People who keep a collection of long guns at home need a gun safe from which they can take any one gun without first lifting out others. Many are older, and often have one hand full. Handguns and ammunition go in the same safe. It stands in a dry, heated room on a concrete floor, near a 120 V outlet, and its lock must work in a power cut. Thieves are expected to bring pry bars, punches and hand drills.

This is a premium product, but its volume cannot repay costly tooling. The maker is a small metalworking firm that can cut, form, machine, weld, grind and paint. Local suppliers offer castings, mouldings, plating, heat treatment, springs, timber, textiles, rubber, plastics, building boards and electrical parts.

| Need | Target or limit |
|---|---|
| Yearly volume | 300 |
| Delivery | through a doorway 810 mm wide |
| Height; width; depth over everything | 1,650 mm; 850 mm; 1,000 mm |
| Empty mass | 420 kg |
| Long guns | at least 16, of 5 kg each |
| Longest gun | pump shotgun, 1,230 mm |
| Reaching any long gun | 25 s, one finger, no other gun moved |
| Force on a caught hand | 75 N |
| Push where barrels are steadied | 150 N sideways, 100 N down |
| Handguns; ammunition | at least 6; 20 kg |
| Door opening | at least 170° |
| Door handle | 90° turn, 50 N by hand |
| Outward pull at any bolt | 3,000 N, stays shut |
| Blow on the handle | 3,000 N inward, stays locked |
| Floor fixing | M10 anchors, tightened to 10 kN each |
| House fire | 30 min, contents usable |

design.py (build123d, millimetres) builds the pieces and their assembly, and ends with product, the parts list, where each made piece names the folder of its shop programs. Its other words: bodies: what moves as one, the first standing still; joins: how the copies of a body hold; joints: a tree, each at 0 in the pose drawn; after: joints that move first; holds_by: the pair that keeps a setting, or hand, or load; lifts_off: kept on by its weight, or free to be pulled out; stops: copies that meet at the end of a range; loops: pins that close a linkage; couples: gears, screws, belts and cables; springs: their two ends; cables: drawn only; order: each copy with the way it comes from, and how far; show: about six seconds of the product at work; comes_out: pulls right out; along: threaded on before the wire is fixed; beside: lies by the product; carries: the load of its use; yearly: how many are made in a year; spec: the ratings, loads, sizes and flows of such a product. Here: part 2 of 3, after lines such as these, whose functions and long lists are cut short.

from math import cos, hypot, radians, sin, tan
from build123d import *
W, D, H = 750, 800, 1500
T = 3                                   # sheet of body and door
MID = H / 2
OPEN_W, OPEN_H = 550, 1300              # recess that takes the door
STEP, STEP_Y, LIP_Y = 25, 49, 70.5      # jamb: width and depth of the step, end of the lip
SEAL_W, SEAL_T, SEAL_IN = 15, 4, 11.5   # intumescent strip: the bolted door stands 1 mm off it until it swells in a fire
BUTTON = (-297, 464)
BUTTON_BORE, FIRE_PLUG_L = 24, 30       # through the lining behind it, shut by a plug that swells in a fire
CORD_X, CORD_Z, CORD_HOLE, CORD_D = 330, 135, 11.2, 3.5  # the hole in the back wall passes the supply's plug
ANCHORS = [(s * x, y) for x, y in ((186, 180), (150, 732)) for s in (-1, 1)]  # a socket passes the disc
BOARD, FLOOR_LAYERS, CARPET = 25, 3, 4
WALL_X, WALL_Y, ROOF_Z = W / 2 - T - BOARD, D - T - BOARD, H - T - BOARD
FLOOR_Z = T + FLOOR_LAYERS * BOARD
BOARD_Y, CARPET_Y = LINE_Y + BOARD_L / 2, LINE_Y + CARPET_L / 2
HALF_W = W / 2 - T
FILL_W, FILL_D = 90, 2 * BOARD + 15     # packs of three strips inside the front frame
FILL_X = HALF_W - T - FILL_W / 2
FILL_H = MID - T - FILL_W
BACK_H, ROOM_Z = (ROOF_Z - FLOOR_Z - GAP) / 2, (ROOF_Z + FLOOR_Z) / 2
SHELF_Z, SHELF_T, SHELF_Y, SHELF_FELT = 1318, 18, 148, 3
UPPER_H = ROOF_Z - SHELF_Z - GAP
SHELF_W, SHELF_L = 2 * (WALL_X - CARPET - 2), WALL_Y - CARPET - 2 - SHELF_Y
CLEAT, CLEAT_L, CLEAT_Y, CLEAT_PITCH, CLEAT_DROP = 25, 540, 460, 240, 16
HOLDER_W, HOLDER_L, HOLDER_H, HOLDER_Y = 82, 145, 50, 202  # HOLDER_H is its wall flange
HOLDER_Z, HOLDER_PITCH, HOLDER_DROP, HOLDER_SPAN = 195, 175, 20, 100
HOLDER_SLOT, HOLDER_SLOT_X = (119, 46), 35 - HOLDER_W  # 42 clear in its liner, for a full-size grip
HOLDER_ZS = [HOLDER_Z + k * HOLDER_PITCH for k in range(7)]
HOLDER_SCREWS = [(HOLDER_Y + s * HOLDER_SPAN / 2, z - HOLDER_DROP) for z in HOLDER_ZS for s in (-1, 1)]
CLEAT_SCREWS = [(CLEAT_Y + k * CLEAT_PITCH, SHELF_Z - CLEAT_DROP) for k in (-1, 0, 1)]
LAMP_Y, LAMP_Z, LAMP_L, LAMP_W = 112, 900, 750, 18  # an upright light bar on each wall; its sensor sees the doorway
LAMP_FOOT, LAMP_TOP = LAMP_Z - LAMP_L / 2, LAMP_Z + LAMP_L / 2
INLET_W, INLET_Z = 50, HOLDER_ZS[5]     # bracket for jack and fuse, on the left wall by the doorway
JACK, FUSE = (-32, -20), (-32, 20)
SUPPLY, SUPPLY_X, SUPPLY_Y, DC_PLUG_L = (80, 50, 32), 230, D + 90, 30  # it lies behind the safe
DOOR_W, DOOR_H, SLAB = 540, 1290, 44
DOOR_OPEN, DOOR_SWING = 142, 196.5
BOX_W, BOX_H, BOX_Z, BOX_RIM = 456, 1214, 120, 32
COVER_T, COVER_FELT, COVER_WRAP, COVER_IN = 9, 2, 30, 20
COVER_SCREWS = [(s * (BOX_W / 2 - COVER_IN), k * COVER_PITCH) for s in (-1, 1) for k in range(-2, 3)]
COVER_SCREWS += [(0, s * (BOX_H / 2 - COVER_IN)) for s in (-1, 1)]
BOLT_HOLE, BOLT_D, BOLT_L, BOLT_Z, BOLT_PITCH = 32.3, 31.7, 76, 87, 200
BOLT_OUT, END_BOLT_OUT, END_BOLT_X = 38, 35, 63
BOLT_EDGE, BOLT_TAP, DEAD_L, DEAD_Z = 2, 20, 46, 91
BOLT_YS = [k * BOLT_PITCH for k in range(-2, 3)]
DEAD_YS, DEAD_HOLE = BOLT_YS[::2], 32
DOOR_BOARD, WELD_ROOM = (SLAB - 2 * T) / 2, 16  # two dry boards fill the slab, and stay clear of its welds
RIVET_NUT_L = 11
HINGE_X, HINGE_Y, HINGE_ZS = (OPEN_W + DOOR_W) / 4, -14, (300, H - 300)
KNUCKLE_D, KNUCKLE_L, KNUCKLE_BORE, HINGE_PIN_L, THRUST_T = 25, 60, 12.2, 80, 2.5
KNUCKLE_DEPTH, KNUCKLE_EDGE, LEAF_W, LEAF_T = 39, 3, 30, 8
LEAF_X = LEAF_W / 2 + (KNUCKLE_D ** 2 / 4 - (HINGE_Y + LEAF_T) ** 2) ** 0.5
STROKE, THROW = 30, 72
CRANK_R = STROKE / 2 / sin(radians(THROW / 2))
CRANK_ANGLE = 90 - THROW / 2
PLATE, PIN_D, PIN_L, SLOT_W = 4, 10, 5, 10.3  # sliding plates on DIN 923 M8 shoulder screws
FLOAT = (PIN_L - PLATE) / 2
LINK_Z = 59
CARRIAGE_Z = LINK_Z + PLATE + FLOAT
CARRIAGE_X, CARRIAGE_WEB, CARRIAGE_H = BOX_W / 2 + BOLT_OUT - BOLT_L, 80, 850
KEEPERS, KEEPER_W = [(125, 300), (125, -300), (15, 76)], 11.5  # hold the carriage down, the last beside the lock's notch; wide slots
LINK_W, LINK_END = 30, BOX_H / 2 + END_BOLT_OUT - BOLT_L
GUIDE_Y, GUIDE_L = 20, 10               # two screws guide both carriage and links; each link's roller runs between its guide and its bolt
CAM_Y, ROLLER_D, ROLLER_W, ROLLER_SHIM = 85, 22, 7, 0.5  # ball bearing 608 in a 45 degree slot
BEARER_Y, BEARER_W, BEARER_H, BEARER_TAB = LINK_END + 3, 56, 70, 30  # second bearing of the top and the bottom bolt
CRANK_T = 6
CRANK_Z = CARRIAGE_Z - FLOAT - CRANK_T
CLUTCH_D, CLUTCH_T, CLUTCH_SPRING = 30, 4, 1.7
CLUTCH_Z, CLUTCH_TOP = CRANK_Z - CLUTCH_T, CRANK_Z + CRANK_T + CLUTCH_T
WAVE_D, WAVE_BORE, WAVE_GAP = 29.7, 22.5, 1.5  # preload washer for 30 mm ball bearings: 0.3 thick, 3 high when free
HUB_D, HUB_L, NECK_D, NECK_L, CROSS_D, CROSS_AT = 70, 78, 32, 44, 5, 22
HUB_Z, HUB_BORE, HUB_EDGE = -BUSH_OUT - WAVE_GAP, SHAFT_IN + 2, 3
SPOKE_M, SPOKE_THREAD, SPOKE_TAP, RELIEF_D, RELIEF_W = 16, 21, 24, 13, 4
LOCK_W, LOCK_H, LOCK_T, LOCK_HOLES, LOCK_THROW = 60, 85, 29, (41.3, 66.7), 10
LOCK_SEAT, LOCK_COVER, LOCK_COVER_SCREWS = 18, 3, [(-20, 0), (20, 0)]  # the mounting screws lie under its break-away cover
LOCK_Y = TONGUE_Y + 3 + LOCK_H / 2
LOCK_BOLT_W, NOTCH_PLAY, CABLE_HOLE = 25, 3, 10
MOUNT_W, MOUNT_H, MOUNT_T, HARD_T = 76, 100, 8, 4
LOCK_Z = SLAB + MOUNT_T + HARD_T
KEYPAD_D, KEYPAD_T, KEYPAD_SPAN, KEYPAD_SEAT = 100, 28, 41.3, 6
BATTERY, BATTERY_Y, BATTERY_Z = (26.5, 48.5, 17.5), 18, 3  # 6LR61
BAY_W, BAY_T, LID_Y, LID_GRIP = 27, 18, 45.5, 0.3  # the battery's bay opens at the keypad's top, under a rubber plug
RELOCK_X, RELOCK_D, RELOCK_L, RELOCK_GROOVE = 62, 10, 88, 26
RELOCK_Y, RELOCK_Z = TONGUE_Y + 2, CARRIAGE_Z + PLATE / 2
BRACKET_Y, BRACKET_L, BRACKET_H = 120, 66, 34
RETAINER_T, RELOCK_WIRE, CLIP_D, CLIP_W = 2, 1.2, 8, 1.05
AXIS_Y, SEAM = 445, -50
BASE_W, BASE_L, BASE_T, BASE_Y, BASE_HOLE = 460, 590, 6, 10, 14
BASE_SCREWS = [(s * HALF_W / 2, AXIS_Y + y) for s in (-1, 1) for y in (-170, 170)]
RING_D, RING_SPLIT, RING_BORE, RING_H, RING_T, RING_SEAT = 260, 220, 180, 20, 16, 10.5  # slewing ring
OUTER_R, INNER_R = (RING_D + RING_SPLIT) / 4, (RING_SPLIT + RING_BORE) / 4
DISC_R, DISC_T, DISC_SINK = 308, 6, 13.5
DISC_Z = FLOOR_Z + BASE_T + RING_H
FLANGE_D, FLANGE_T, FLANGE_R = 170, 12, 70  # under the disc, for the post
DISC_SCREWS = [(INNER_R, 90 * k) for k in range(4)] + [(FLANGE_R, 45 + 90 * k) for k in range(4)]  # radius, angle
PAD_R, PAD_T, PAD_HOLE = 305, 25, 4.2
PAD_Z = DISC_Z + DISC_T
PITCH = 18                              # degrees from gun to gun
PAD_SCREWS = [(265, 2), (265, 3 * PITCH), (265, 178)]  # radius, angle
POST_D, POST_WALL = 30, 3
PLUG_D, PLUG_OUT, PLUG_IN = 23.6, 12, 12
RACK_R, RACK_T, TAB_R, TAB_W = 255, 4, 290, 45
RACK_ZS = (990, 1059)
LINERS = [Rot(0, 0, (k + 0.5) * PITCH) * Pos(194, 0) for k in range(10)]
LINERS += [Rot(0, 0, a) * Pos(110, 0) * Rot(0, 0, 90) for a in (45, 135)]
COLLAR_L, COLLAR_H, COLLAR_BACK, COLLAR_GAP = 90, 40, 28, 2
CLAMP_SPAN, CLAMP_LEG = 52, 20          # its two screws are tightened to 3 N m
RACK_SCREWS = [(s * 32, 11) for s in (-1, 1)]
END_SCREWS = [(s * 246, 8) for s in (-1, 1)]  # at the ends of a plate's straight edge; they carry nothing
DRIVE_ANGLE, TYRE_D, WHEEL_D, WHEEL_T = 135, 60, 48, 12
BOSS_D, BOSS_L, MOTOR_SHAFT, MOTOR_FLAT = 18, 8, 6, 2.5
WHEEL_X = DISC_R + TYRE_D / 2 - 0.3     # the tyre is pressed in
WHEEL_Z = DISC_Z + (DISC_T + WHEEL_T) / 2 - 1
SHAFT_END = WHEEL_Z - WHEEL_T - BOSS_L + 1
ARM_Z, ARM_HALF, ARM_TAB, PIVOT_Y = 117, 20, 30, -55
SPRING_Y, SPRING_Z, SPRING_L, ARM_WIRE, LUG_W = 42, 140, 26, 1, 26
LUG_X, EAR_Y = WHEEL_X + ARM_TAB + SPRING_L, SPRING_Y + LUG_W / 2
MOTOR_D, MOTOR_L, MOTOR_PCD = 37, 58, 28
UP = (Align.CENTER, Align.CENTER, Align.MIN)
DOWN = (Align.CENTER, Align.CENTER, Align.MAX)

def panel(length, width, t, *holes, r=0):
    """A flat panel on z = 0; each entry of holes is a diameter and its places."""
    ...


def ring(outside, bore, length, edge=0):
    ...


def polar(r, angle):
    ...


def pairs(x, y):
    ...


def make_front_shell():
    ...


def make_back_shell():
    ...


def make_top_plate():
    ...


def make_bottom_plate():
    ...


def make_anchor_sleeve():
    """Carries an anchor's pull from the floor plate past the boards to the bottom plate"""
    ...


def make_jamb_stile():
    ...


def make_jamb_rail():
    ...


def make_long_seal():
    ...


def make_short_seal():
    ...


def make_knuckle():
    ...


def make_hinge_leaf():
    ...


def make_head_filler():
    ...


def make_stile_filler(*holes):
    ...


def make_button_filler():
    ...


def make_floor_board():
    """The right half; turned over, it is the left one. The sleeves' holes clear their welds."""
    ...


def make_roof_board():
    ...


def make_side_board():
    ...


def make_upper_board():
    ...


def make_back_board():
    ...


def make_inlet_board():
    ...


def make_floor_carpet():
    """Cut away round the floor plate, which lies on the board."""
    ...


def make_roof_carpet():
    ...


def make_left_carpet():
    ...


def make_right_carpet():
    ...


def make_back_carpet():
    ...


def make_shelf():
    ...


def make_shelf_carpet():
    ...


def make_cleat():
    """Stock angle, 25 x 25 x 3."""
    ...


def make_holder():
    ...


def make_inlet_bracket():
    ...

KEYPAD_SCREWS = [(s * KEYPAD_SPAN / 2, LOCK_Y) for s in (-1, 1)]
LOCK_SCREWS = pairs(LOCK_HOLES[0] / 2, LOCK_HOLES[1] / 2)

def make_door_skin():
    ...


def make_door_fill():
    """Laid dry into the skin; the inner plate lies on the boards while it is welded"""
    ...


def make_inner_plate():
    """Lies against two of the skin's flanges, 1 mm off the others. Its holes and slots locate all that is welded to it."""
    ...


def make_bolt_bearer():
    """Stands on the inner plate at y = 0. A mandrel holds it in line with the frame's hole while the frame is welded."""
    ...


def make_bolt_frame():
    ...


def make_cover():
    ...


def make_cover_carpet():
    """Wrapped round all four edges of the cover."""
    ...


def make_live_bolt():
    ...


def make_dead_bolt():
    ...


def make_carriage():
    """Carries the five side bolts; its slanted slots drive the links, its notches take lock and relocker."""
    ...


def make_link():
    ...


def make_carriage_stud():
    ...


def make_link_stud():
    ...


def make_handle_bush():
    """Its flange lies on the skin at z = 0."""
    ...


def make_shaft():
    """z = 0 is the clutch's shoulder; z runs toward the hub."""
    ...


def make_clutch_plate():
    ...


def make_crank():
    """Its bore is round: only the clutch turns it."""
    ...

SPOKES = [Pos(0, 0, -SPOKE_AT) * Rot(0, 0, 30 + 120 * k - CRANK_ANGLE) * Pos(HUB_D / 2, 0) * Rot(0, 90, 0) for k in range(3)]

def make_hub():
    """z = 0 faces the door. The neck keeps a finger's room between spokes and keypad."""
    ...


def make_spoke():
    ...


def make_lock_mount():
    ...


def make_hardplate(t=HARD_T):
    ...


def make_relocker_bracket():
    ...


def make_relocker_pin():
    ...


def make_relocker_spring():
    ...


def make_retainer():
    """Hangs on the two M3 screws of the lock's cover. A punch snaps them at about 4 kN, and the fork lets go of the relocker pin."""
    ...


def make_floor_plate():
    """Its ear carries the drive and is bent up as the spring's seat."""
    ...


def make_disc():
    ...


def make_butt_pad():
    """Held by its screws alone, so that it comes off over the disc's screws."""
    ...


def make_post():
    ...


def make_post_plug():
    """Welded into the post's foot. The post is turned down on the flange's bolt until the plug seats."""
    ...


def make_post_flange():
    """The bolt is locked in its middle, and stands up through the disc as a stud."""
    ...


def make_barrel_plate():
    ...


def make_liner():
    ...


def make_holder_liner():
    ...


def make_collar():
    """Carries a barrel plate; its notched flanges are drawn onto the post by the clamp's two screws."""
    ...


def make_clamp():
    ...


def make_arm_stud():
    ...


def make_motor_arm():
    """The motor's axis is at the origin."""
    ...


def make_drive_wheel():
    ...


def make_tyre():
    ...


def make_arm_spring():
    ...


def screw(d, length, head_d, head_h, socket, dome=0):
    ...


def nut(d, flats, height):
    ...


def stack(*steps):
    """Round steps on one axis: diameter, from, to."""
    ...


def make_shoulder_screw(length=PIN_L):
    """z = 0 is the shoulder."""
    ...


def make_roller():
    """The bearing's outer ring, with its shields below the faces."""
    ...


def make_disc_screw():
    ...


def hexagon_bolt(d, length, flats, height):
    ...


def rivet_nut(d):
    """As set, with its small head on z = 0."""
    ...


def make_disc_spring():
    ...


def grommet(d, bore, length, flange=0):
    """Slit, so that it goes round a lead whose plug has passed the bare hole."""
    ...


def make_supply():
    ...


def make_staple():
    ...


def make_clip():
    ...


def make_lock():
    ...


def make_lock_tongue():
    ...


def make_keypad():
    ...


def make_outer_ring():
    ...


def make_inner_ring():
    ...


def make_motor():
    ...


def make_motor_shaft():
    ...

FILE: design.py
def panel_part(bore, *steps, tags=2):
    """A socket, fuse holder or button with solder tags behind it."""
    with BuildPart() as p:
        add(stack(*steps))
        with Locations((0, 0, steps[-1][1])), PolarLocations(2.5, tags):
            Box(0.6, 2, 4, align=DOWN)
        if bore:
            with Locations((0, 0, steps[0][2])):
                Hole(bore / 2, 8)
    return p.part


def make_lamp():
    with BuildPart() as p:
        Box(LAMP_L, LAMP_W, 9, align=DOWN)
        fillet(p.edges().filter_by(Axis.X).group_by(Axis.Z)[0], 5)
    return p.part

# ---- Contents: outer shapes only. x runs outward from the post, z up from the disc.

def outline(width, *points):
    with BuildPart() as p:
        with BuildSketch(Plane.XZ) as side:
            Polygon(*points, align=None)
            fillet(side.vertices().filter_by(lambda v: v.Y > 0), 14)
        extrude(amount=width / 2, both=True)
        fillet(p.faces().filter_by(Axis.Y).edges().filter_by(lambda e: e.center().Z > 0), 10)
    return p.part


def make_rifle():
    with BuildPart() as p:
        add(outline(30, (158, 0), (284, 0), (238, 205), (276, 238), (206, 320), (208, 815), (166, 815), (144, 440), (146, 345), (180, 275), (158, 262)))
        with Locations(Pos(156, 0, 360) * Rot(0, 2.9, 0)):
            add(stack((26, 0, 180), (17, 180, 725)))
            with Locations((-56, 0, -40)):  # telescopic sight
                add(stack((42, 0, 70), (27, 70, 200), (38, 135, 170), (60, 265, 320)))
                with Locations((0, 0, 200)):
                    Cone(13.5, 30, 65, align=UP)
                with Locations((28, 0, 100), (28, 0, 185)):
                    Box(56, 16, 14)
        with Locations(Pos(214, 0, 365) * Rot(90, 0, 0)):
            Torus(24, 3)
    return p.part


def make_shotgun_stock():
    with BuildPart() as p:
        add(outline(32, (158, 0), (284, 0), (244, 205), (274, 240), (226, 300), (226, 345), (172, 345), (184, 270), (160, 255)))
        add(outline(42, (200, 500), (244, 500), (240, 770), (200, 770)))
    return p.part


def make_shotgun():
    with BuildPart() as p:
        add(outline(34, (170, 345), (230, 345), (230, 500), (170, 500)))
        with Locations((188.5, 0, 0)):
            add(stack((22, 490, 1150)))
    return p.part


# ---- Places

HINGE = Pos(HINGE_X, HINGE_Y)
DOOR = HINGE * Rot(0, 0, DOOR_OPEN) * HINGE.inverse() * Plane((0, 0, MID), (-1, 0, 0), (0, 1, 0)).location
HANDLE = DOOR * Rot(0, 0, CRANK_ANGLE)
KEYPAD = DOOR * Pos(0, LOCK_Y) * Rot(0, 180, 0)
LINKS = [DOOR * Rot(0, 0, a) * Pos(-END_BOLT_X, 0) for a in (0, 180)]
TABLE = Pos(0, AXIS_Y) * Rot(0, 0, SEAM)
RACKS = [TABLE * Pos(0, 0, z) * Rot(0, 0, a) for z, a in zip(RACK_ZS, (0, 180))]
GUNS = [TABLE * Pos(0, 0, PAD_Z) * Rot(0, 0, k * PITCH) for k in (0.5, -2.5)]
DRIVE = Pos(0, AXIS_Y) * Rot(0, 0, DRIVE_ANGLE)
MOTOR = DRIVE * Pos(WHEEL_X, 0)
FRONT = Rot(90, 0, 0)                   # z out of the front
BACK = Rot(-90, 0, 0)
SIDE = Plane.YZ.location                # z to the right
FLIP = Rot(180, 0, 0)
WHEEL = MOTOR * Pos(0, 0, WHEEL_Z) * FLIP
BUTTON_AT = Pos(BUTTON[0], 0, BUTTON[1]) * FRONT
INLET = Pos(-WALL_X, HOLDER_Y, INLET_Z) * Rot(0, 0, 180)
JACK_AT, FUSE_AT = INLET * Pos(*JACK), INLET * Pos(*FUSE)
ROLLERS = [link * Pos(0, CAM_Y, LINK_Z + PLATE + ROLLER_SHIM) for link in LINKS]
WALL, FILL_Y = WALL_X - CARPET, T + FILL_D
LEFT_X, BACK_Y, DOWN_Y = 3 - WALL, WALL_Y - CARPET - 2, 140  # where the wires run, under staples
LOW_Z, HIGH_Z, HEAD_Z = FLOOR_Z + 13, SHELF_Z - CLEAT - 10, ROOF_Z - 30
STAPLES = [Pos(LEFT_X + 1, y, z) * Rot(0, 90, 0) for y, z in ((620, LOW_Z), (400, LOW_Z), (200, LOW_Z), (700, HIGH_Z), (360, HIGH_Z))]
STAPLES += [Pos(LEFT_X + 1, DOWN_Y, z) * SIDE for z in (300, 600, 800)] + [Pos(CORD_X, BACK_Y - 2, z) * FRONT for z in (200, 1200)]
STAPLES += [Pos(x, y, z) * face * Rot(0, 0, 90) for y, z, face in ((BACK_Y - 2, HIGH_Z, FRONT), (FILL_Y + 4, HEAD_Z, BACK)) for x in (-220, 220)]
BACK_BOARDS = [Pos(s * WALL_X / 2, D - T, FLOOR_Z + k * BACK_H) * FRONT for k in (0.5, 1.5) for s in (1, -1)]
STILE_FILLERS = [Pos(x, FILL_Y, MID + z) * FRONT for x, z in pairs(FILL_X, FILL_H / 2)]
FLOOR_BOARDS = [Pos(0, BOARD_Y, T + (k + 0.5) * BOARD) * Rot(0, a, 0) * Pos(HALF_W / 2, 0, -BOARD / 2) for k in range(FLOOR_LAYERS) for a in (180, 0)]


def copies(piece, places):
    return [place * piece for place in places]


def round_opening(angles, reach):
    return [Pos(0, 0, MID) * Rot(0, a, 0) * Pos(reach, 0) for a in angles]


def point(place, x=0, y=0, z=0):
    return list((place * Pos(x, y, z)).position)


def way(place, x=0, y=0, z=0):
    return list((place * Pos(x, y, z)).position - place.position)


if __name__ == "__main__":
    knuckle, leaf, live_bolt, shoulder_screw = make_knuckle(), make_hinge_leaf(), make_live_bolt(), make_shoulder_screw()
    wall_screw, bolt_screw = screw(4.8, 25, 9.1, 4, 3, 2), screw(8, 20, 13, 8, 6)
    side_bolts = [DOOR * Pos(CARRIAGE_X, y, BOLT_Z) * Rot(0, -90, 0) for y in BOLT_YS]
    bolts = side_bolts + [link * Pos(0, LINK_END, BOLT_Z) * Rot(90, 0, 0) for link in LINKS]
    knuckle_z = (THRUST_T + KNUCKLE_L) / 2
    relocker = DOOR * Pos(RELOCK_X, RELOCK_Y, RELOCK_Z) * BACK
    assembly = Compound(children=[
        Location() * make_front_shell(),  # Front shell-1
        Pos(0, D) * Rot(0, 0, 180) * make_back_shell(),  # Back shell-1
        Pos(0, D / 2, H - T) * make_top_plate(),  # Top plate-1
        Pos(0, D / 2) * make_bottom_plate(),  # Bottom plate-1
        *copies(make_anchor_sleeve(), [Pos(x, y, T) for x, y in ANCHORS]),  # Anchor sleeve
        *copies(make_jamb_stile(), round_opening((0, 180), OPEN_W / 2)),  # Jamb stile
        *copies(make_jamb_rail(), round_opening((90, 270), OPEN_H / 2)),  # Jamb rail
        *copies(make_long_seal(), [p * Pos(0, STEP_Y) * FRONT for p in round_opening((0, 180), OPEN_W / 2 - SEAL_IN)]),  # Long seal
        *copies(make_short_seal(), [p * Pos(0, STEP_Y) * FRONT for p in round_opening((90, 270), OPEN_H / 2 - SEAL_IN)]),  # Short seal

        *copies(knuckle, [HINGE * Pos(0, 0, z) * turn * Pos(0, 0, -THRUST_T / 2) for turn in (Location(), FLIP) for z in HINGE_ZS]),  # Knuckle
        *copies(leaf, [Pos(HINGE_X + LEAF_X, 0, z - knuckle_z) * FRONT for z in HINGE_ZS]),  # Hinge leaf
        *copies(leaf, [DOOR * Pos(LEAF_X - HINGE_X, z + knuckle_z - MID, -LEAF_T) for z in HINGE_ZS]),  # Hinge leaf
        *copies(ring(12, 0, HINGE_PIN_L), [HINGE * Pos(0, 0, z - THRUST_T / 2 - KNUCKLE_DEPTH) for z in HINGE_ZS]),  # Hinge pin
        *copies(ring(24, KNUCKLE_BORE, THRUST_T), [HINGE * Pos(0, 0, z - THRUST_T / 2) for z in HINGE_ZS]),  # Thrust washer
        *copies(make_head_filler(), [Pos(x, FILL_Y, MID + z) * FRONT for x, z in pairs((HALF_W - T) / 2, FILL_H + FILL_W / 2)]),  # Head filler
        STILE_FILLERS[0] * make_button_filler(),  # Button filler-1
        *copies(make_stile_filler(), STILE_FILLERS[1:]),  # Stile filler
        *copies(make_floor_board(), FLOOR_BOARDS),  # Floor board
        *copies(make_roof_board(), [Pos(s * HALF_W / 2, BOARD_Y, ROOF_Z) for s in (-1, 1)]),  # Roof board
        *copies(make_side_board(), [Pos(x, BOARD_Y, (FLOOR_Z + SHELF_Z) / 2) * SIDE for x in (-HALF_W, WALL_X)]),  # Side board
        *copies(make_upper_board(), [Pos(x, BOARD_Y, SHELF_Z + UPPER_H / 2) * SIDE for x in (-HALF_W, WALL_X)]),  # Upper board
        BACK_BOARDS[0] * make_inlet_board(),  # Inlet board-1
        *copies(make_back_board(), BACK_BOARDS[1:]),  # Back board
        Pos(0, CARPET_Y, FLOOR_Z) * make_floor_carpet(),  # Floor carpet-1
        Pos(0, CARPET_Y, ROOF_Z - CARPET) * make_roof_carpet(),  # Roof carpet-1
        Pos(-WALL_X, CARPET_Y, ROOM_Z) * SIDE * make_left_carpet(),  # Left carpet-1
        Pos(WALL, CARPET_Y, ROOM_Z) * SIDE * make_right_carpet(),  # Right carpet-1
        Pos(0, WALL_Y, ROOM_Z) * FRONT * make_back_carpet(),  # Back carpet-1
        Pos(0, SHELF_Y + SHELF_L / 2, SHELF_Z) * make_shelf(),  # Shelf-1
        Pos(0, SHELF_Y + SHELF_L / 2, SHELF_Z) * make_shelf_carpet(),  # Shelf carpet-1
        *copies(make_cleat(), [Pos(s * WALL_X, CLEAT_Y, SHELF_Z) * Rot(0, 0, 90 + 90 * s) * BACK for s in (-1, 1)]),  # Cleat
        *copies(make_holder(), [Pos(WALL_X, HOLDER_Y, z) for z in HOLDER_ZS]),  # Holder
        *copies(make_holder_liner(), [Pos(WALL_X + HOLDER_SLOT_X, HOLDER_Y, z) * Rot(0, 0, 90) for z in HOLDER_ZS]),  # Holder liner
        INLET * make_inlet_bracket(),  # Inlet bracket-1
        *copies(wall_screw, [Pos(s * (WALL_X - T), y, z) * Rot(0, -90 * s, 0) for s in (-1, 1) for y, z in CLEAT_SCREWS]),  # Wall screw
        *copies(wall_screw, [Pos(WALL_X - T, y, z) * Rot(0, -90, 0) for y, z in HOLDER_SCREWS]),  # Wall screw
        *copies(wall_screw, [Pos(x, y, FLOOR_Z + BASE_T) for x, y in BASE_SCREWS]),  # Wall screw
        *copies(wall_screw, [INLET * Pos(-T, s * HOLDER_SPAN / 2, -HOLDER_DROP) * Rot(0, -90, 0) for s in (-1, 1)]),  # Wall screw
        *copies(make_lamp(), [Pos(s * WALL_X, LAMP_Y, LAMP_Z) * Rot(0, 90 * s, 0) for s in (-1, 1)]),  # Light bar
        *copies(make_staple(), STAPLES),  # Staple
        BUTTON_AT * panel_part(8.1, (12, 0, 2), (10, -16, 0), tags=3),  # Button-1
        BUTTON_AT * stack((8, -4, 4)),  # Button cap-1
        BUTTON_AT * Pos(0, 0, -T) * FLIP * nut(10, 16, 5),  # Button nut-1
        JACK_AT * panel_part(5.6, (10, 0, 2), (8, -8, 0), (6.5, -9, -8)),  # Power jack-1
        JACK_AT * Pos(0, 0, -T) * FLIP * nut(8, 13, 4),  # Jack nut-1
        FUSE_AT * panel_part(0, (15, 0, 8), (12, -12, 0), (10, -28, -12)),  # Fuse holder-1
        FUSE_AT * Pos(0, 0, -T) * FLIP * nut(12, 18, 6),  # Fuse nut-1
        JACK_AT * stack((5.5, -6, 2), (10, 2, DC_PLUG_L)),  # DC plug-1
        Pos(SUPPLY_X, SUPPLY_Y) * make_supply(),  # Power supply-1
        Pos(CORD_X, D, CORD_Z) * FRONT * grommet(CORD_HOLE, CORD_D, T + BOARD + CARPET, 16),  # Cord grommet-1
        BUTTON_AT * Pos(0, 0, -FILL_Y) * grommet(BUTTON_BORE, 7, FIRE_PLUG_L),  # Fire plug-1

        DOOR * make_door_skin(),  # Door skin-1
        *copies(make_door_fill(), [DOOR * Pos(0, 0, T + k * DOOR_BOARD) for k in (0, 1)]),  # Door fill
        DOOR * Pos(0, 0, SLAB - T) * make_inner_plate(),  # Inner plate-1
        DOOR * make_bolt_frame(),  # Bolt frame-1
        *copies(make_dead_bolt(), [DOOR * Pos(-BOX_W / 2 - BOLT_OUT, y, DEAD_Z) * Rot(0, 90, 0) for y in DEAD_YS]),  # Dead bolt
        *copies(make_carriage_stud(), [DOOR * Pos(x, y, SLAB) for x, y in KEEPERS]),  # Carriage stud
        *copies(make_link_stud(), [link * Pos(0, GUIDE_Y, SLAB) for link in LINKS]),  # Link stud
        *copies(make_bolt_bearer(), [link * Pos(0, BEARER_Y + PLATE, SLAB) * FRONT for link in LINKS]),  # Bolt bearer
        DOOR * make_handle_bush(),  # Handle bush-1
        HANDLE * Pos(0, 0, CLUTCH_Z) * FLIP * make_shaft(),  # Shaft-1
        HANDLE * Pos(0, 0, CRANK_Z) * make_crank(),  # Crank-1
        *copies(make_clutch_plate(), [HANDLE * Pos(0, 0, z) for z in (CLUTCH_Z, CRANK_Z + CRANK_T)]),  # Clutch plate
        HANDLE * Pos(0, 0, CLUTCH_TOP) * make_disc_spring(),  # Disc spring-1
        HANDLE * Pos(0, 0, CLUTCH_TOP + CLUTCH_SPRING) * nut(10, 16, 11.4),  # Clutch nut-1
        HANDLE * Pos(0, 0, HUB_Z) * ring(WAVE_D, WAVE_BORE, WAVE_GAP),  # Wave washer-1
        HANDLE * Pos(0, 0, HUB_Z) * make_hub(),  # Hub-1
        HANDLE * Pos(0, 15, HUB_Z - CROSS_AT) * FRONT * ring(CROSS_D, 3, 30),  # Spring pin-1
        *copies(make_spoke(), [HANDLE * Pos(0, 0, HUB_Z) * spoke for spoke in SPOKES]),  # Spoke
        DOOR * Pos(0, 0, CARRIAGE_Z) * make_carriage(),  # Carriage-1
        *copies(make_link(), [link * Pos(0, 0, LINK_Z) for link in LINKS]),  # Link
        *copies(live_bolt, bolts),  # Live bolt
        *copies(bolt_screw, [bolt * Pos(0, 0, PLATE) for bolt in bolts]),  # Bolt screw
        *copies(shoulder_screw, [DOOR * Pos(x, y, CARRIAGE_Z - FLOAT) for x, y in KEEPERS]),  # Shoulder screw
        HANDLE * Pos(CRANK_R, 0, CRANK_Z + CRANK_T) * shoulder_screw,  # Shoulder screw-4
        *copies(make_shoulder_screw(GUIDE_L), [link * Pos(0, GUIDE_Y, LINK_Z - FLOAT) for link in LINKS]),  # Guide screw
        *copies(ring(14, 8.1, ROLLER_SHIM), [roller * FLIP for roller in ROLLERS]),  # Roller shim
        *copies(ring(12.5, 8, ROLLER_W), ROLLERS),  # Roller core
        *copies(make_roller(), ROLLERS),  # Roller
        *copies(bolt_screw, [roller * Pos(0, 0, ROLLER_W) for roller in ROLLERS]),  # Roller screw
        *copies(nut(8, 13, 4), [link * Pos(0, CAM_Y, LINK_Z) * FLIP for link in LINKS] + [HANDLE * Pos(CRANK_R, 0, CRANK_Z) * FLIP]),  # Jam nut
        DOOR * Pos(0, LOCK_Y, SLAB) * make_lock_mount(),  # Lock mount-1
        DOOR * Pos(0, LOCK_Y, SLAB + MOUNT_T) * make_hardplate(),  # Hardplate-1
        DOOR * Pos(0, LOCK_Y, LOCK_Z) * make_lock(),  # Lock-1
        DOOR * Pos(0, LOCK_Y - LOCK_H / 2 + 9.5 - LOCK_THROW / 2, RELOCK_Z - 4) * make_lock_tongue(),  # Lock tongue-1
        *copies(screw(6, 30, 10, 6, 5), [DOOR * Pos(x, LOCK_Y + y, LOCK_Z + LOCK_SEAT) for x, y in LOCK_SCREWS]),  # Lock screw
        DOOR * Pos(0, LOCK_Y, LOCK_Z + LOCK_T - LOCK_COVER) * panel(LOCK_W, LOCK_H, LOCK_COVER, (3.4, LOCK_COVER_SCREWS), r=4),  # Lock cover-1
        DOOR * Pos(0, LOCK_Y, LOCK_Z + LOCK_T) * make_retainer(),  # Retainer-1
        *copies(screw(3, 10, 5.6, 2.4, 2, 1.2), [DOOR * Pos(x, LOCK_Y + y, LOCK_Z + LOCK_T + RETAINER_T) for x, y in LOCK_COVER_SCREWS]),  # Retainer screw
        DOOR * Pos(RELOCK_X, BRACKET_Y, SLAB) * make_relocker_bracket(),  # Relocker bracket-1
        relocker * make_relocker_pin(),  # Relocker pin-1
        relocker * Pos(0, 0, RELOCK_GROOVE) * make_clip(),  # Relocker clip-1
        relocker * Pos(0, 0, RELOCK_GROOVE + 1) * make_relocker_spring(),  # Relocker spring-1
        KEYPAD * make_keypad(),  # Keypad-1
        KEYPAD * Pos(0, BATTERY_Y, BATTERY_Z) * panel(*BATTERY, r=2),  # Battery-1
        KEYPAD * Pos(0, LID_Y, BATTERY_Z - LID_GRIP) * panel(BAY_W + 2 * LID_GRIP, 5, BAY_T + 2 * LID_GRIP),  # Battery lid-1
        DOOR * Pos(0, LOCK_Y) * grommet(CABLE_HOLE, 5, LOCK_Z),  # Cable sleeve-1
        *copies(rivet_nut(4), [DOOR * Pos(x, y) * FLIP for x, y in KEYPAD_SCREWS]),  # Keypad nut
        *copies(screw(4, 16, 7, 4, 3), [DOOR * Pos(x, y, -KEYPAD_SEAT) * FLIP for x, y in KEYPAD_SCREWS]),  # Keypad screw
        DOOR * Pos(0, 0, BOX_Z + COVER_FELT) * make_cover(),  # Cover-1
        DOOR * Pos(0, 0, BOX_Z + COVER_FELT) * make_cover_carpet(),  # Cover carpet-1
        *copies(rivet_nut(5), [DOOR * Pos(x, y, BOX_Z) for x, y in COVER_SCREWS]),  # Cover nut
        *copies(screw(5, 25, 9.5, 2.75, 3, 2.3), [DOOR * Pos(x, y, BOX_Z + COVER_T + 2 * COVER_FELT) for x, y in COVER_SCREWS]),  # Cover screw

        DRIVE * Pos(0, 0, FLOOR_Z) * make_floor_plate(),  # Floor plate-1
        DRIVE * Pos(0, 0, FLOOR_Z + BASE_T) * make_outer_ring(),  # Outer ring-1
        *copies(screw(5, 16, 8.5, 5, 4), [DRIVE * Pos(*polar(OUTER_R, 90 * k), FLOOR_Z + BASE_T + RING_SEAT) for k in range(4)]),  # Ring screw
        TABLE * Pos(0, 0, DISC_Z - RING_T) * make_inner_ring(),  # Inner ring-1
        TABLE * Pos(0, 0, DISC_Z) * make_disc(),  # Disc-1
        *copies(make_disc_screw(), [TABLE * Pos(*polar(*place), PAD_Z - 0.03) for place in DISC_SCREWS]),  # Disc screw
        TABLE * Pos(0, 0, DISC_Z - FLANGE_T) * make_post_flange(),  # Post flange-1
        TABLE * Pos(0, 0, DISC_Z - FLANGE_T) * FLIP * hexagon_bolt(12, 30, 18, 7.5),  # Post bolt-1
        *copies(make_butt_pad(), [TABLE * Pos(0, 0, PAD_Z) * Rot(0, 0, a) for a in (0, 180)]),  # Butt pad
        *copies(screw(4, 30, 7.6, 2.2, 2.5, 1.8), [TABLE * Pos(*polar(r, a + half), PAD_Z + PAD_T - 1) for half in (0, 180) for r, a in PAD_SCREWS]),  # Pad screw
        TABLE * Pos(0, 0, DISC_Z + PLUG_OUT) * make_post(),  # Post-1
        TABLE * Pos(0, 0, DISC_Z) * make_post_plug(),  # Post plug-1
        TABLE * Pos(0, 0, RACK_ZS[1]) * stack((POST_D, 0, RACK_T), (POST_D - 2 * POST_WALL + 0.6, -12, 0)),  # Post cap-1
        *copies(make_collar(), RACKS),  # Collar
        *copies(make_clamp(), RACKS),  # Clamp
        *copies(screw(6, 55, 10.5, 3.3, 4, 2.6), [rack * Pos(s * CLAMP_SPAN / 2, -POST_D / 2 - T, -COLLAR_H / 2) * FRONT for rack in RACKS for s in (-1, 1)]),  # Clamp screw

        *copies(nut(6, 10, 7), [rack * Pos(s * CLAMP_SPAN / 2, COLLAR_BACK, -COLLAR_H / 2) * BACK for rack in RACKS for s in (-1, 1)]),  # Clamp nut
        *copies(make_barrel_plate(), RACKS),  # Barrel plate
        *copies(screw(5, 12, 9.5, 2.75, 3, 2.3), [rack * Pos(x, y, RACK_T) for rack in RACKS for x, y in RACK_SCREWS + END_SCREWS]),  # Plate screw
        *copies(nut(5, 8, 4.7), [rack * Pos(x, y, z) * FLIP for rack in RACKS for z, places in ((-T, RACK_SCREWS), (0, END_SCREWS)) for x, y in places]),  # Plate nut
        *copies(make_liner(), [rack * Pos(0, 0, RACK_T) * place for rack in RACKS for place in LINERS]),  # Liner
        MOTOR * Pos(0, PIVOT_Y, FLOOR_Z + BASE_T) * make_arm_stud(),  # Arm stud-1
        MOTOR * Pos(0, PIVOT_Y, ARM_Z - FLOAT) * ring(16, 10.1, FLOAT),  # Shim-1
        MOTOR * Pos(0, 0, ARM_Z) * make_motor_arm(),  # Motor arm-1
        MOTOR * Pos(0, PIVOT_Y, ARM_Z - FLOAT) * shoulder_screw,  # Shoulder screw-5
        MOTOR * Pos(0, 0, ARM_Z + PLATE) * make_motor(),  # Gearmotor-1
        MOTOR * Pos(0, 0, SHAFT_END) * make_motor_shaft(),  # Motor shaft-1
        *copies(screw(3, 8, 5.5, 3, 2.5), [MOTOR * Pos(*polar(MOTOR_PCD / 2, 45 + 90 * k), ARM_Z) * FLIP for k in range(4)]),  # Motor screw
        WHEEL * make_drive_wheel(),  # Drive wheel-1
        WHEEL * make_tyre(),  # Tyre-1
        WHEEL * Pos(MOTOR_FLAT + 6, 0, WHEEL_T + BOSS_L / 2) * Rot(0, 90, 0) * stack((4, -6, 0)),  # Set screw-1
        MOTOR * Pos(ARM_TAB, SPRING_Y, SPRING_Z) * Rot(0, 90, 0) * make_arm_spring(),  # Arm spring-1
        DRIVE * Pos(LUG_X + BASE_T, SPRING_Y, SPRING_Z) * Rot(0, 90, 0) * hexagon_bolt(6, 40, 10, 4),  # Spring screw-1

        GUNS[0] * make_rifle(),  # Rifle-1
        GUNS[1] * make_shotgun(),  # Shotgun-1
        GUNS[1] * make_shotgun_stock(),  # Shotgun stock-1
        Pos(160, 270, SHELF_Z + SHELF_T + SHELF_FELT) * Rot(0, 0, 8) * panel(105, 190, 32),  # Carton-1
    ])

# ---- Product

STEEL, TURNED, ALUMINIUM = "mild steel S235", "free-cutting steel 11SMnPb30", "aluminium 6061-T6"
CHARCOAL, GREY, FELT = "#333335 paint", "#b9bdc1 paint", "#9b9c9e felt"
MADE = [
    (STEEL, CHARCOAL, "Front shell, Back shell, Top plate, Bottom plate, Jamb stile, Jamb rail, Knuckle, Hinge leaf, Door skin, Inner plate, "
                      "Bolt frame, Dead bolt, Carriage stud, Link stud, Bolt bearer, Handle bush, Lock mount, Relocker bracket, Anchor sleeve"),
    (STEEL, GREY, "Floor plate, Arm stud, Post, Post plug, Holder, Inlet bracket, Cleat"),
    ("structural steel S355", GREY, "Collar, Clamp"),
    (STEEL, "zinc steel", "Carriage, Link, Crank, Retainer, Motor arm, Post flange"),
    ("phosphor bronze", "bronze", "Clutch plate"),
    (TURNED, "chrome", "Live bolt, Hub, Spoke"),
    (TURNED, "zinc steel", "Shaft, Relocker pin, Drive wheel"),
    ("alloy steel 42CrMo4", "blackened steel", "Hardplate"),
    ("spring steel", "steel", "Relocker spring, Arm spring"),
    (ALUMINIUM, GREY, "Disc, Barrel plate"),
    ("plywood", "plywood", "Shelf, Cover"),
    ("felt", FELT, "Floor carpet, Roof carpet, Left carpet, Right carpet, Back carpet, Shelf carpet, Cover carpet"),
    ("foam", "#3a3938 foam", "Butt pad"),
    ("rubber EPDM", "black rubber", "Liner, Holder liner, Tyre"),
]
STANDARD = {  # every machine screw that has no lock nut goes in with thread locker, and so do spokes and post
    "Hinge pin": "ISO2338 12x80", "Wall screw": "TAPPING 4.8x25", "Bolt screw": "ISO4762 M8x20", "Jam nut": "ISO4035 M8",
    "Clutch nut": "ISO7040 M10", "Roller screw": "ISO4762 M8x20", "Lock screw": "ISO4762 M6x30", "Retainer screw": "ISO7045 M3x10",
    "Relocker clip": "DIN6799 8", "Roller": "BEARING 608", "Roller core": "BEARING 608",
    "Keypad screw": "ISO4762 M4x16", "Cover screw": "ISO7380 M5x25", "Ring screw": "ISO4762 M5x16", "Disc screw": "ISO10642 M6x16",
    "Post bolt": "ISO4017 M12x30", "Pad screw": "ISO7380 M4x30", "Clamp screw": "ISO7380 M6x55", "Clamp nut": "ISO7040 M6",
    "Plate screw": "ISO7380 M5x12", "Plate nut": "ISO4032 M5", "Motor screw": "ISO4762 M3x8", "Spring screw": "ISO4017 M6x40",
    "Set screw": "ISO4026 M4x6", "Power jack": "JACK 5.5x2.1", "Jack nut": "ISO4035 M8x1", "Button nut": "ISO4035 M10x0.75", "Fuse nut": "ISO4035 M12x1",
}


def thread(male, d, pitch, z0, z1, x=0, y=0):
    return {"male": male, "d": d, "pitch": pitch, "from": [x, y, z0], "to": [x, y, z1]}


def unit(name, finish, material, grams, *threads):
    return {"bought": name, "finish": finish, "material": material, "grams": grams, "threads": list(threads)}


def n(name, *numbers):
    """The names of some copies: n("Link", 2) gives the first two, n("Link", 3, 4) the third to the fourth."""
    first, last = numbers if len(numbers) == 2 else (1, *numbers)
    return [f"{name}-{k}" for k in range(first, last + 1)]


def one(names):
    return [f"{name}-1" for name in names.split(", ")]


def joined(kind, names, to):
    return [[name, to, kind] for name in names]


def put(names, place=Location(), to=(0, 0, 1), travel=60):
    return {"put": names, "from": way(place, *to), "travel": travel}


def through_door(name, *moves, **more):
    """A piece comes in by the doorway; the moves lead from its place to the middle of the room."""
    return {"put": [name] if isinstance(name, str) else name, "path": [*moves, [0, -D - 100, 0]], **more}


def group(name, *steps):
    return {"group": name, "steps": list(steps)}


LOCK, MOTOR_UNIT = "electronic safe lock 9 V, motor-driven tongue", "gearmotor 37 mm 12 V 6 W 30 rpm, D shaft 6 x 28"
RING, BUTTON_UNIT = "slewing ring 260 x 20, 3000 N", "lit push button 10 mm, momentary, 12 V 2 A"
pieces = {name: {"folder": name.lower().replace(" ", "_"), "material": material, "finish": finish}
          for material, finish, names in MADE for name in names.split(", ")}
pieces |= {name: {"bought": size} | ({"finish": "zinc steel"} if "screw" in name and name != "Pad screw" else {}) for name, size in STANDARD.items()}
pieces |= {
    "Thrust washer": unit("bronze thrust washer 12 x 24 x 2.5", "bronze", "phosphor bronze", 8),
    "Shoulder screw": unit("shoulder screw DIN 923 M8 x 5", "zinc steel", "steel", 12, thread(True, 8, 1.25, 0, -11)),
    "Guide screw": unit("shoulder screw DIN 923 M8 x 10", "zinc steel", "steel", 15, thread(True, 8, 1.25, 0, -11)),
    "Roller shim": unit("shim ring DIN 988 8 x 14 x 0.5", "steel", "steel", 0.4),
    "Wave washer": unit("wave spring washer 22.5 x 29.7 x 0.3, free height 3", "blackened steel", "spring steel", 0.7),
    "Spring pin": unit("spring pin ISO 8752 5 x 30", "blackened steel", "spring steel", 3),
    "Disc spring": unit("disc spring DIN 2093 28 x 10.2 x 1.5, free height 2.2", "blackened steel", "spring steel", 6),
    "Shim": unit("shim ring DIN 988 10 x 16 x 0.5", "steel", "steel", 0.5),
    **{name: unit(f"rivet nut M{d}, small head", "zinc steel", "steel", 2, thread(False, d, pitch, -5, -RIVET_NUT_L)) | {"set": True}
       for name, d, pitch in (("Keypad nut", 4, 0.7), ("Cover nut", 5, 0.8))},
    "Long seal": unit("intumescent strip 15 x 4, self-adhesive, cut to length", "black plastic", "PVC", 110),
    "Short seal": unit("intumescent strip 15 x 4, self-adhesive, cut to length", "black plastic", "PVC", 44),
    "Cord grommet": unit("slit intumescent cable grommet 11 x 32", "black rubber", "rubber", 4),
    "Fire plug": unit("slit intumescent plug 24 x 30", "black foam", "foam", 4),
    "Power supply": unit("plug-in power supply 12 V 3 A, class II, with 4 m cord", "black plastic", "PC", 180),
    "DC plug": unit("DC plug 5.5 x 2.1, moulded on the supply's cord", "black plastic", "PVC", 5),
    "Staple": unit("insulated cable staple 14 x 19", "black plastic", "steel", 1),
    "Lock": unit(LOCK, "zinc steel", "zinc", 400, *[thread(False, 3, 0.5, LOCK_T - LOCK_COVER, LOCK_T - LOCK_COVER - 8, *p) for p in LOCK_COVER_SCREWS]),
    "Lock tongue": unit(LOCK, "brass", "brass", 40), "Lock cover": unit("break-away back cover of the safe lock", "zinc steel", "zinc", 50),
    "Keypad": unit("safe lock keypad", "black plastic", "ABS", 200),
    "Battery lid": unit("battery lid of the keypad", "black rubber", "rubber", 3),
    "Battery": unit("9 V battery 6LR61", "black paint", "steel", 46),
    "Cable sleeve": unit("slit rubber cable grommet sleeve 10 x 5", "black rubber", "rubber", 4),
    "Outer ring": unit(RING, "aluminium", "aluminium", 650),
    "Inner ring": unit(RING, "aluminium", "aluminium", 550, *[thread(False, 6, 1, 0, RING_T, *polar(INNER_R, 90 * k)) for k in range(4)]),
    "Gearmotor": unit(MOTOR_UNIT, "zinc steel", "steel", 200, *[thread(False, 3, 0.5, 0, 6, *polar(MOTOR_PCD / 2, 45 + 90 * k)) for k in range(4)]),
    "Motor shaft": unit(MOTOR_UNIT, "steel", "steel", 8),
    "Post cap": unit("ribbed tube plug 30 x 3", "#b9bdc1 plastic", "TPE", 4),
    "Light bar": unit("linkable LED light bar 12 V 3 W with motion sensor", "white plastic", "PC", 90),
    "Button": unit(BUTTON_UNIT, "#c0281e plastic", "PC", 6, thread(True, 10, 0.75, 0, -16)),
    "Button cap": unit(BUTTON_UNIT, "#ff3020 plastic", "PC", 1),
    "Fuse holder": unit("panel fuse holder with fuse 5 x 20, T 1.6 A", "black plastic", "bakelite", 8, thread(True, 12, 1, 0, -12)),
}
pieces |= {name: unit(*what) | {"prop": True} for name, what in {
    "Rifle": ("rifle with sight", "#242426 plastic", "steel", 3800), "Shotgun": ("shotgun", "blackened steel", "steel", 2400),
    "Shotgun stock": ("shotgun", "cherry", "walnut", 900), "Carton": ("carton of cartridges", "#d9bd8c plastic", "card", 600)}.items()}
pieces |= {name: unit(f"{board} mm, cut to size", "gypsum", "gypsum", round(make().volume * 0.85e-3)) for board, panels in (
    ("glass-fibre gypsum board EN 15283-1 GM-F, 25", {"Floor board": make_floor_board, "Roof board": make_roof_board, "Side board": make_side_board,
                                                      "Upper board": make_upper_board, "Back board": make_back_board, "Inlet board": make_inlet_board}),
    ("glass-fibre gypsum board EN 15283-1 GM-F, 25 + 25 + 15", {"Head filler": make_head_filler, "Stile filler": make_stile_filler, "Button filler": make_button_filler}),
    ("glass-mat gypsum board, type X, 19", {"Door fill": make_door_fill})) for name, make in panels.items()}
pieces["Spoke"]["threads"] = [thread(True, SPOKE_M, 2, -RELIEF_W, -SPOKE_THREAD)]
pieces["Hub"]["threads"] = [{"male": False, "d": SPOKE_M, "pitch": 2, "from": point(s), "to": point(s, z=-SPOKE_TAP)} for s in SPOKES]

DOOR_WELDED = one("Bolt frame, Handle bush, Lock mount, Relocker bracket") + n("Carriage stud", 3) + n("Link stud", 2) + n("Bolt bearer", 2)
FILLERS = n("Head filler", 4) + ["Button filler-1"] + n("Stile filler", 3)
LINK_PARTS = ("Link", "Roller shim", "Roller core", "Roller screw", "Jam nut")
INWARD = way(DOOR, z=1)
OPENED = {"lock": LOCK_THROW, "handle": THROW}
FULL_OPEN = DOOR_SWING - DOOR_OPEN

door_steps = [
    group("door back", {"put": ["Inner plate-1"]}, put(DOOR_WELDED[2:], DOOR, travel=80), put(["Bolt frame-1"], DOOR),
          put(n("Dead bolt", 3), DOOR, (-1, 0, 0))),
    {"put": ["Door skin-1"]}, put(n("Hinge leaf", 3, 4), DOOR, (0, 0, -1)), put(n("Knuckle", 3, 4), DOOR, (-1, 0, -1)),
    *[put([name], DOOR) for name in n("Door fill", 2)], put(["@door back"], DOOR, travel=80), put(["Handle bush-1"], DOOR, (0, 0, -1)),
    put(n("Cover nut", 12), DOOR), put(n("Keypad nut", 2), DOOR, (0, 0, -1)),
    group("handle", {"put": ["Shaft-1"]}, put(["Hub-1"], DOOR, (0, 0, -1)), put(["Spring pin-1"], HANDLE, (0, 1, 0)),
          *[put([name], HANDLE * spoke) for name, spoke in zip(n("Spoke", 3), SPOKES)], put(["Wave washer-1"], DOOR, travel=100)),
    put(["@handle"], DOOR, (0, 0, -1), 100),
    *[group(f"link {k}", {"put": [f"Link-{k}"]}, put([f"Roller shim-{k}"], DOOR), put([f"Roller-{k}", f"Roller core-{k}"], DOOR),
            put([f"Roller screw-{k}"], DOOR), put([f"Jam nut-{k}"], DOOR, (0, 0, -1))) for k in (1, 2)],
    group("boltwork", {"put": ["Carriage-1"]}, put(["Shoulder screw-4"], DOOR), put(["Crank-1"], DOOR, (0, 0, -1)), put(["Jam nut-3"], DOOR, (0, 0, -1))),
    *[put(names, DOOR, travel=100) for names in (one("Clutch plate, Hardplate"), ["@link 1"], ["@link 2"], ["@boltwork"], n("Guide screw", 2) + n("Shoulder screw", 3),
                                                ["Clutch plate-2"], ["Disc spring-1"], ["Clutch nut-1"])],
    put(n("Live bolt", 5), DOOR, (1, 0, 0)), put(n("Bolt screw", 5), DOOR, (-1, 0, 0), 25),
    *[step for k, link in enumerate(LINKS) for step in (put([f"Live bolt-{6 + k}"], link, (0, 1, 0)), put([f"Bolt screw-{6 + k}"], link, (0, -1, 0), 25))],
    put(["Relocker spring-1"], DOOR, travel=80), put(["Relocker pin-1"], DOOR, (0, 1, 0), 90), put(["Relocker clip-1"], DOOR, (-1, 0, 0), 14),
    put(one("Lock, Lock tongue"), DOOR, travel=80), put(n("Lock screw", 4), DOOR), put(["Lock cover-1"], DOOR), put(["Retainer-1"], DOOR), put(n("Retainer screw", 2), DOOR),
    put(["Cable sleeve-1"], DOOR, (0, 0, -1)), put(["Keypad-1"], KEYPAD), put(n("Keypad screw", 2), KEYPAD), put(["Battery-1"]), put(["Battery lid-1"]),
    group("cover", {"put": ["Cover-1"]}, {"put": ["Cover carpet-1"], "in_place": "wound"}),  # folded round it and glued
    put(["@cover"], DOOR), put(n("Cover screw", 12), DOOR),
]


def rack(k):
    """The copies of one barrel plate and its collar, in the order in which they go together."""
    counts = {"Collar": 1, "Barrel plate": 1, "Plate screw": 4, "Plate nut": 4, "Liner": 12, "Clamp": 1, "Clamp screw": 2, "Clamp nut": 2}
    return [n(name, count * k + 1, count * (k + 1)) for name, count in counts.items()]


def rack_steps(k):
    collar, plate, screws, nuts, liners, clamp, clamp_screws, clamp_nuts = rack(k)
    return [group(f"rack {k + 1}", {"put": collar}, put(plate), put(screws), put(nuts, FLIP, travel=12), put(liners),
                  put(clamp, RACKS[k], (0, -1, 0)), put(clamp_screws, RACKS[k], (0, -1, 0), 70), put(clamp_nuts, RACKS[k], (0, 1, 0))),
            through_door(f"@rack {k + 1}", [0, 0, 220], [130 * k - 60, 0, 0])]


order = [
    {"put": ["Front shell-1"]}, put(n("Jamb rail", 2), BACK), put(n("Jamb stile", 2), BACK, travel=80),
    group("bottom", {"put": ["Bottom plate-1"]}, put(n("Anchor sleeve", 4))), put(["@bottom"], FLIP, travel=100), put(["Top plate-1"]), put(["Back shell-1"], BACK, travel=D),
    put(n("Hinge leaf", 2), FRONT), put(n("Knuckle", 2), to=(-1, -1, 0)),
    put(one("Button, Button cap"), FRONT), put(["Button nut-1"], BACK, travel=30),
    *[through_door(name, [0, 80, 0], [-x, 0, -z]) for name, (x, z) in zip(FILLERS, pairs(HALF_W / 2, 400) + pairs(FILL_X, 200))],
    through_door("Fire plug-1", [0, 60, 0], [200, 0, 0]),
    *[through_door(name, [0, 0, 300], [(-1) ** k * HALF_W / 2, 0, 0]) for k, name in enumerate(n("Floor board", 6))],
    *[through_door(name, [0, 0, -300], [(-1) ** k * HALF_W / 2, 0, 0]) for k, name in enumerate(n("Roof board", 2))],
    *[through_door(name, [(-1) ** k * 300, 0, 0], [0, 0, 52]) for k, name in enumerate(n("Side board", 2))],
    *[through_door(name, [(-1) ** k * 300, 0, 0], [0, 0, -200]) for k, name in enumerate(n("Upper board", 2))],
    *[through_door(name, [0, -100, 0], [-(-1) ** k * WALL_X / 2, 0, 200 if k < 2 else -200]) for k, name in enumerate(["Inlet board-1"] + n("Back board", 3))],
    *[{"put": [name], "in_place": "opened"} for name in one("Floor carpet, Roof carpet, Left carpet, Right carpet, Back carpet")],  # unrolled inside
    group("shelf", {"put": ["Shelf-1"]}, put(["Shelf carpet-1"], FRONT)),
    through_door("@shelf", [-140, 0, -100], turn={"at": [SHELF_W / 2, 0, SHELF_Z - SHELF_FELT], "axis": [0, 1, 0], "angle": -55}),
    *[through_door(name, [(-1) ** k * 200, 0, -20]) for k, name in enumerate(n("Cleat", 2))],
    through_door(n("Wall screw", 3), [200, 0, 0]), through_door(n("Wall screw", 4, 6), [-200, 0, 0]),
    *[through_door(name, [(-1) ** k * 200, 0, 0]) for k, name in enumerate(n("Light bar", 2))],
    group("inlet", {"put": ["Inlet bracket-1"]}, put(one("Power jack, Fuse holder")), put(one("Jack nut, Fuse nut"), FLIP)),
    through_door("@inlet", [200, 0, 0]), through_door(n("Wall screw", 25, 26), [200, 0, 0]),
    through_door("DC plug-1", [0, 0, 20], [200, 0, 0]), put(["Cord grommet-1"], BACK), put(["Power supply-1"]),
    *[through_door(name, way(place, z=60), [-0.5 * place.position.X, 0, 0.5 * (MID - place.position.Z)]) for name, place in zip(n("Staple", len(STAPLES)), STAPLES)],
    group("base", {"put": ["Floor plate-1"]}, put(["Arm stud-1"]), put(one("Outer ring, Inner ring")), put(n("Ring screw", 4)),
          group("drive", {"put": ["Motor arm-1"]}, put(one("Gearmotor, Motor shaft")), put(n("Motor screw", 4), FLIP),
                put(["Drive wheel-1"], FLIP), put(["Tyre-1"], FLIP), put(["Set screw-1"], DRIVE, (1, 0, 0))),
          put(["Shim-1"]), put(["@drive"]), put(["Shoulder screw-5"]), put(["Arm spring-1"]), put(["Spring screw-1"], DRIVE, (1, 0, 0))),
    through_door("@base", [-40, 0, 200], turn={"at": [BASE_W / 2, 0, FLOOR_Z], "axis": [0, 1, 0], "angle": 50}),
    through_door(n("Wall screw", 21, 24), [0, 0, 200]),
    group("disc", {"put": ["Disc-1"]}, put(["Post flange-1"], FLIP), put(n("Disc screw", 5, 8)), put(["Post bolt-1"], FLIP)),
    through_door("@disc", [-90, 0, 200], turn={"at": [DISC_R, 0, DISC_Z], "axis": [0, 1, 0], "angle": 45}),
    through_door(n("Disc screw", 4), [0, 0, 100]),
    through_door("Butt pad-1", [0, 0, 100], [-150, 0, 0], turn={"at": [0, AXIS_Y, 0], "axis": [0, 0, 1], "angle": -90 - SEAM}),
    through_door("Butt pad-2", [0, 0, 100], [54, 0, 0]),
    through_door(n("Pad screw", 3), [0, 0, 100], [-50, 0, 0]), through_door(n("Pad screw", 4, 6), [0, 0, 100], [50, 0, 0]),
    group("post", {"put": ["Post-1"]}, put(["Post plug-1"], FLIP)), through_door("@post", [0, 0, 60]),
    *[through_door(name, [-150, 0, 0]) for name in n("Holder", 7)], through_door(n("Wall screw", 7, 20), [-130, 0, 0]),
    through_door(n("Holder liner", 7), [0, 0, 20], [-150, 0, 0]),
    through_door("Rifle-1", [0, 0, 40], [-20, 0, 0]), *rack_steps(0),
    through_door(one("Shotgun, Shotgun stock"), [0, 0, 40]), *rack_steps(1), through_door("Post cap-1", [0, 0, 50], [60, 0, 0]),
    through_door("Long seal-1", [0, -20, 0], [-40, 0, 0]), put(["Long seal-2"], FRONT), put(n("Short seal", 2), FRONT),
    through_door("Carton-1", [0, 0, 1]), put(n("Hinge pin", 2)), put(n("Thrust washer", 2)),
    group("door", *door_steps), {"put": ["@door"], "path": [[0, 0, 50], [0, -300, 0]]},
]


def tag(place, z, k, tags=2):
    """Where a wire leaves a solder tag, and the point to which it runs straight."""
    return [point(place, *polar(2.5, 360 * k / tags), z - lead) for lead in (0, 30 if tags == 2 else 62)]


def wire(colour, *corners, d=2, start="body", body="body"):
    """Runs straight from corner to corner, and is bent round each."""
    through = []
    for a, b in zip(map(Vector, corners), map(Vector, corners[1:])):
        heading, bend = (b - a).normalized(), min(15, (b - a).length / 3)
        through += [[body, list(p), list(heading)] for p in (a + heading * bend, b - heading * bend)]
    through[0][:2], through[-1][1] = (start, list(corners[0])), list(corners[-1])
    return {"d": d, "finish": f"{colour} plastic", "through": through}


# 12 V from the supply to the jack, and through the fuse to the button and the motor; the light bars and the button's lamp lie beside them.
PLUS, MINUS = tag(JACK_AT, -13, 0), tag(JACK_AT, -13, 1)
FUSE_IN, FUSE_OUT = tag(FUSE_AT, -32, 0), tag(FUSE_AT, -32, 1)
COMMON, CONTACT, GLOW = (tag(BUTTON_AT, -20, k, 3) for k in range(3))
BRUSHES = [[point(MOTOR, 0, s * 12, ARM_Z + PLATE + MOTOR_L + 6 + lead) for lead in (0, 25)] for s in (-1, 1)]


def left_wall(side, *zs):
    return [(LEFT_X, DOWN_Y + 3 * side, z) for z in zs]


def from_motor(side):
    low = LOW_Z + 3 * side
    return [(LEFT_X + 23, 720, 210), (LEFT_X, 690, 170), (LEFT_X, 690, low), *left_wall(-side, low)]


def to_lamp(side):
    return [(LEFT_X - 1, LAMP_Y + 3 * side, z) for z in (LAMP_FOOT - 40, LAMP_FOOT)]

def over_head(side):
    """From one light bar to the other, behind the lintel."""
    y, z = LAMP_Y + 3 * side, HEAD_Z + 3 * side
    left = [(LEFT_X - 1, y, LAMP_TOP), (LEFT_X - 1, y, z), (LEFT_X - 1, FILL_Y + 3, z)]
    return left + [(-x, y, z) for x, y, z in reversed(left)]


cables = [
    wire("black", (SUPPLY_X + SUPPLY[0] / 2, SUPPLY_Y, SUPPLY[2] / 2), (CORD_X, SUPPLY_Y, SUPPLY[2] / 2), (CORD_X, D + 40, CORD_Z), (CORD_X, BACK_Y - 16, CORD_Z),
         (CORD_X, BACK_Y, CORD_Z + 35), (CORD_X, BACK_Y, HIGH_Z), (LEFT_X - 1, BACK_Y, HIGH_Z), (LEFT_X - 1, 300, HIGH_Z),
         point(JACK_AT, z=120), point(JACK_AT, z=DC_PLUG_L), d=CORD_D),
    wire("red", *PLUS, *FUSE_IN[::-1]), wire("red", *FUSE_OUT, *left_wall(-1, 950, 490), *COMMON[::-1]),
    wire("black", *MINUS, *left_wall(0, 930, 490), *GLOW[::-1]),
    wire("red", *BRUSHES[0], *from_motor(1), *left_wall(-1, 410), *CONTACT[::-1], start="arm"),
    wire("black", *BRUSHES[1], *from_motor(-1), *left_wall(1, 920), *MINUS[::-1], start="arm"),
    wire("red", *COMMON, *to_lamp(1)), wire("black", *GLOW, *to_lamp(-1)), wire("red", *over_head(1)), wire("black", *over_head(-1)),
    wire("grey", point(DOOR, 0, LOCK_Y), point(DOOR, 0, LOCK_Y, LOCK_Z), d=4, start="door", body="door"),
]

product = {
    "name": "Gun safe with carousel",
    "yearly": 300,
    "pieces": pieces,
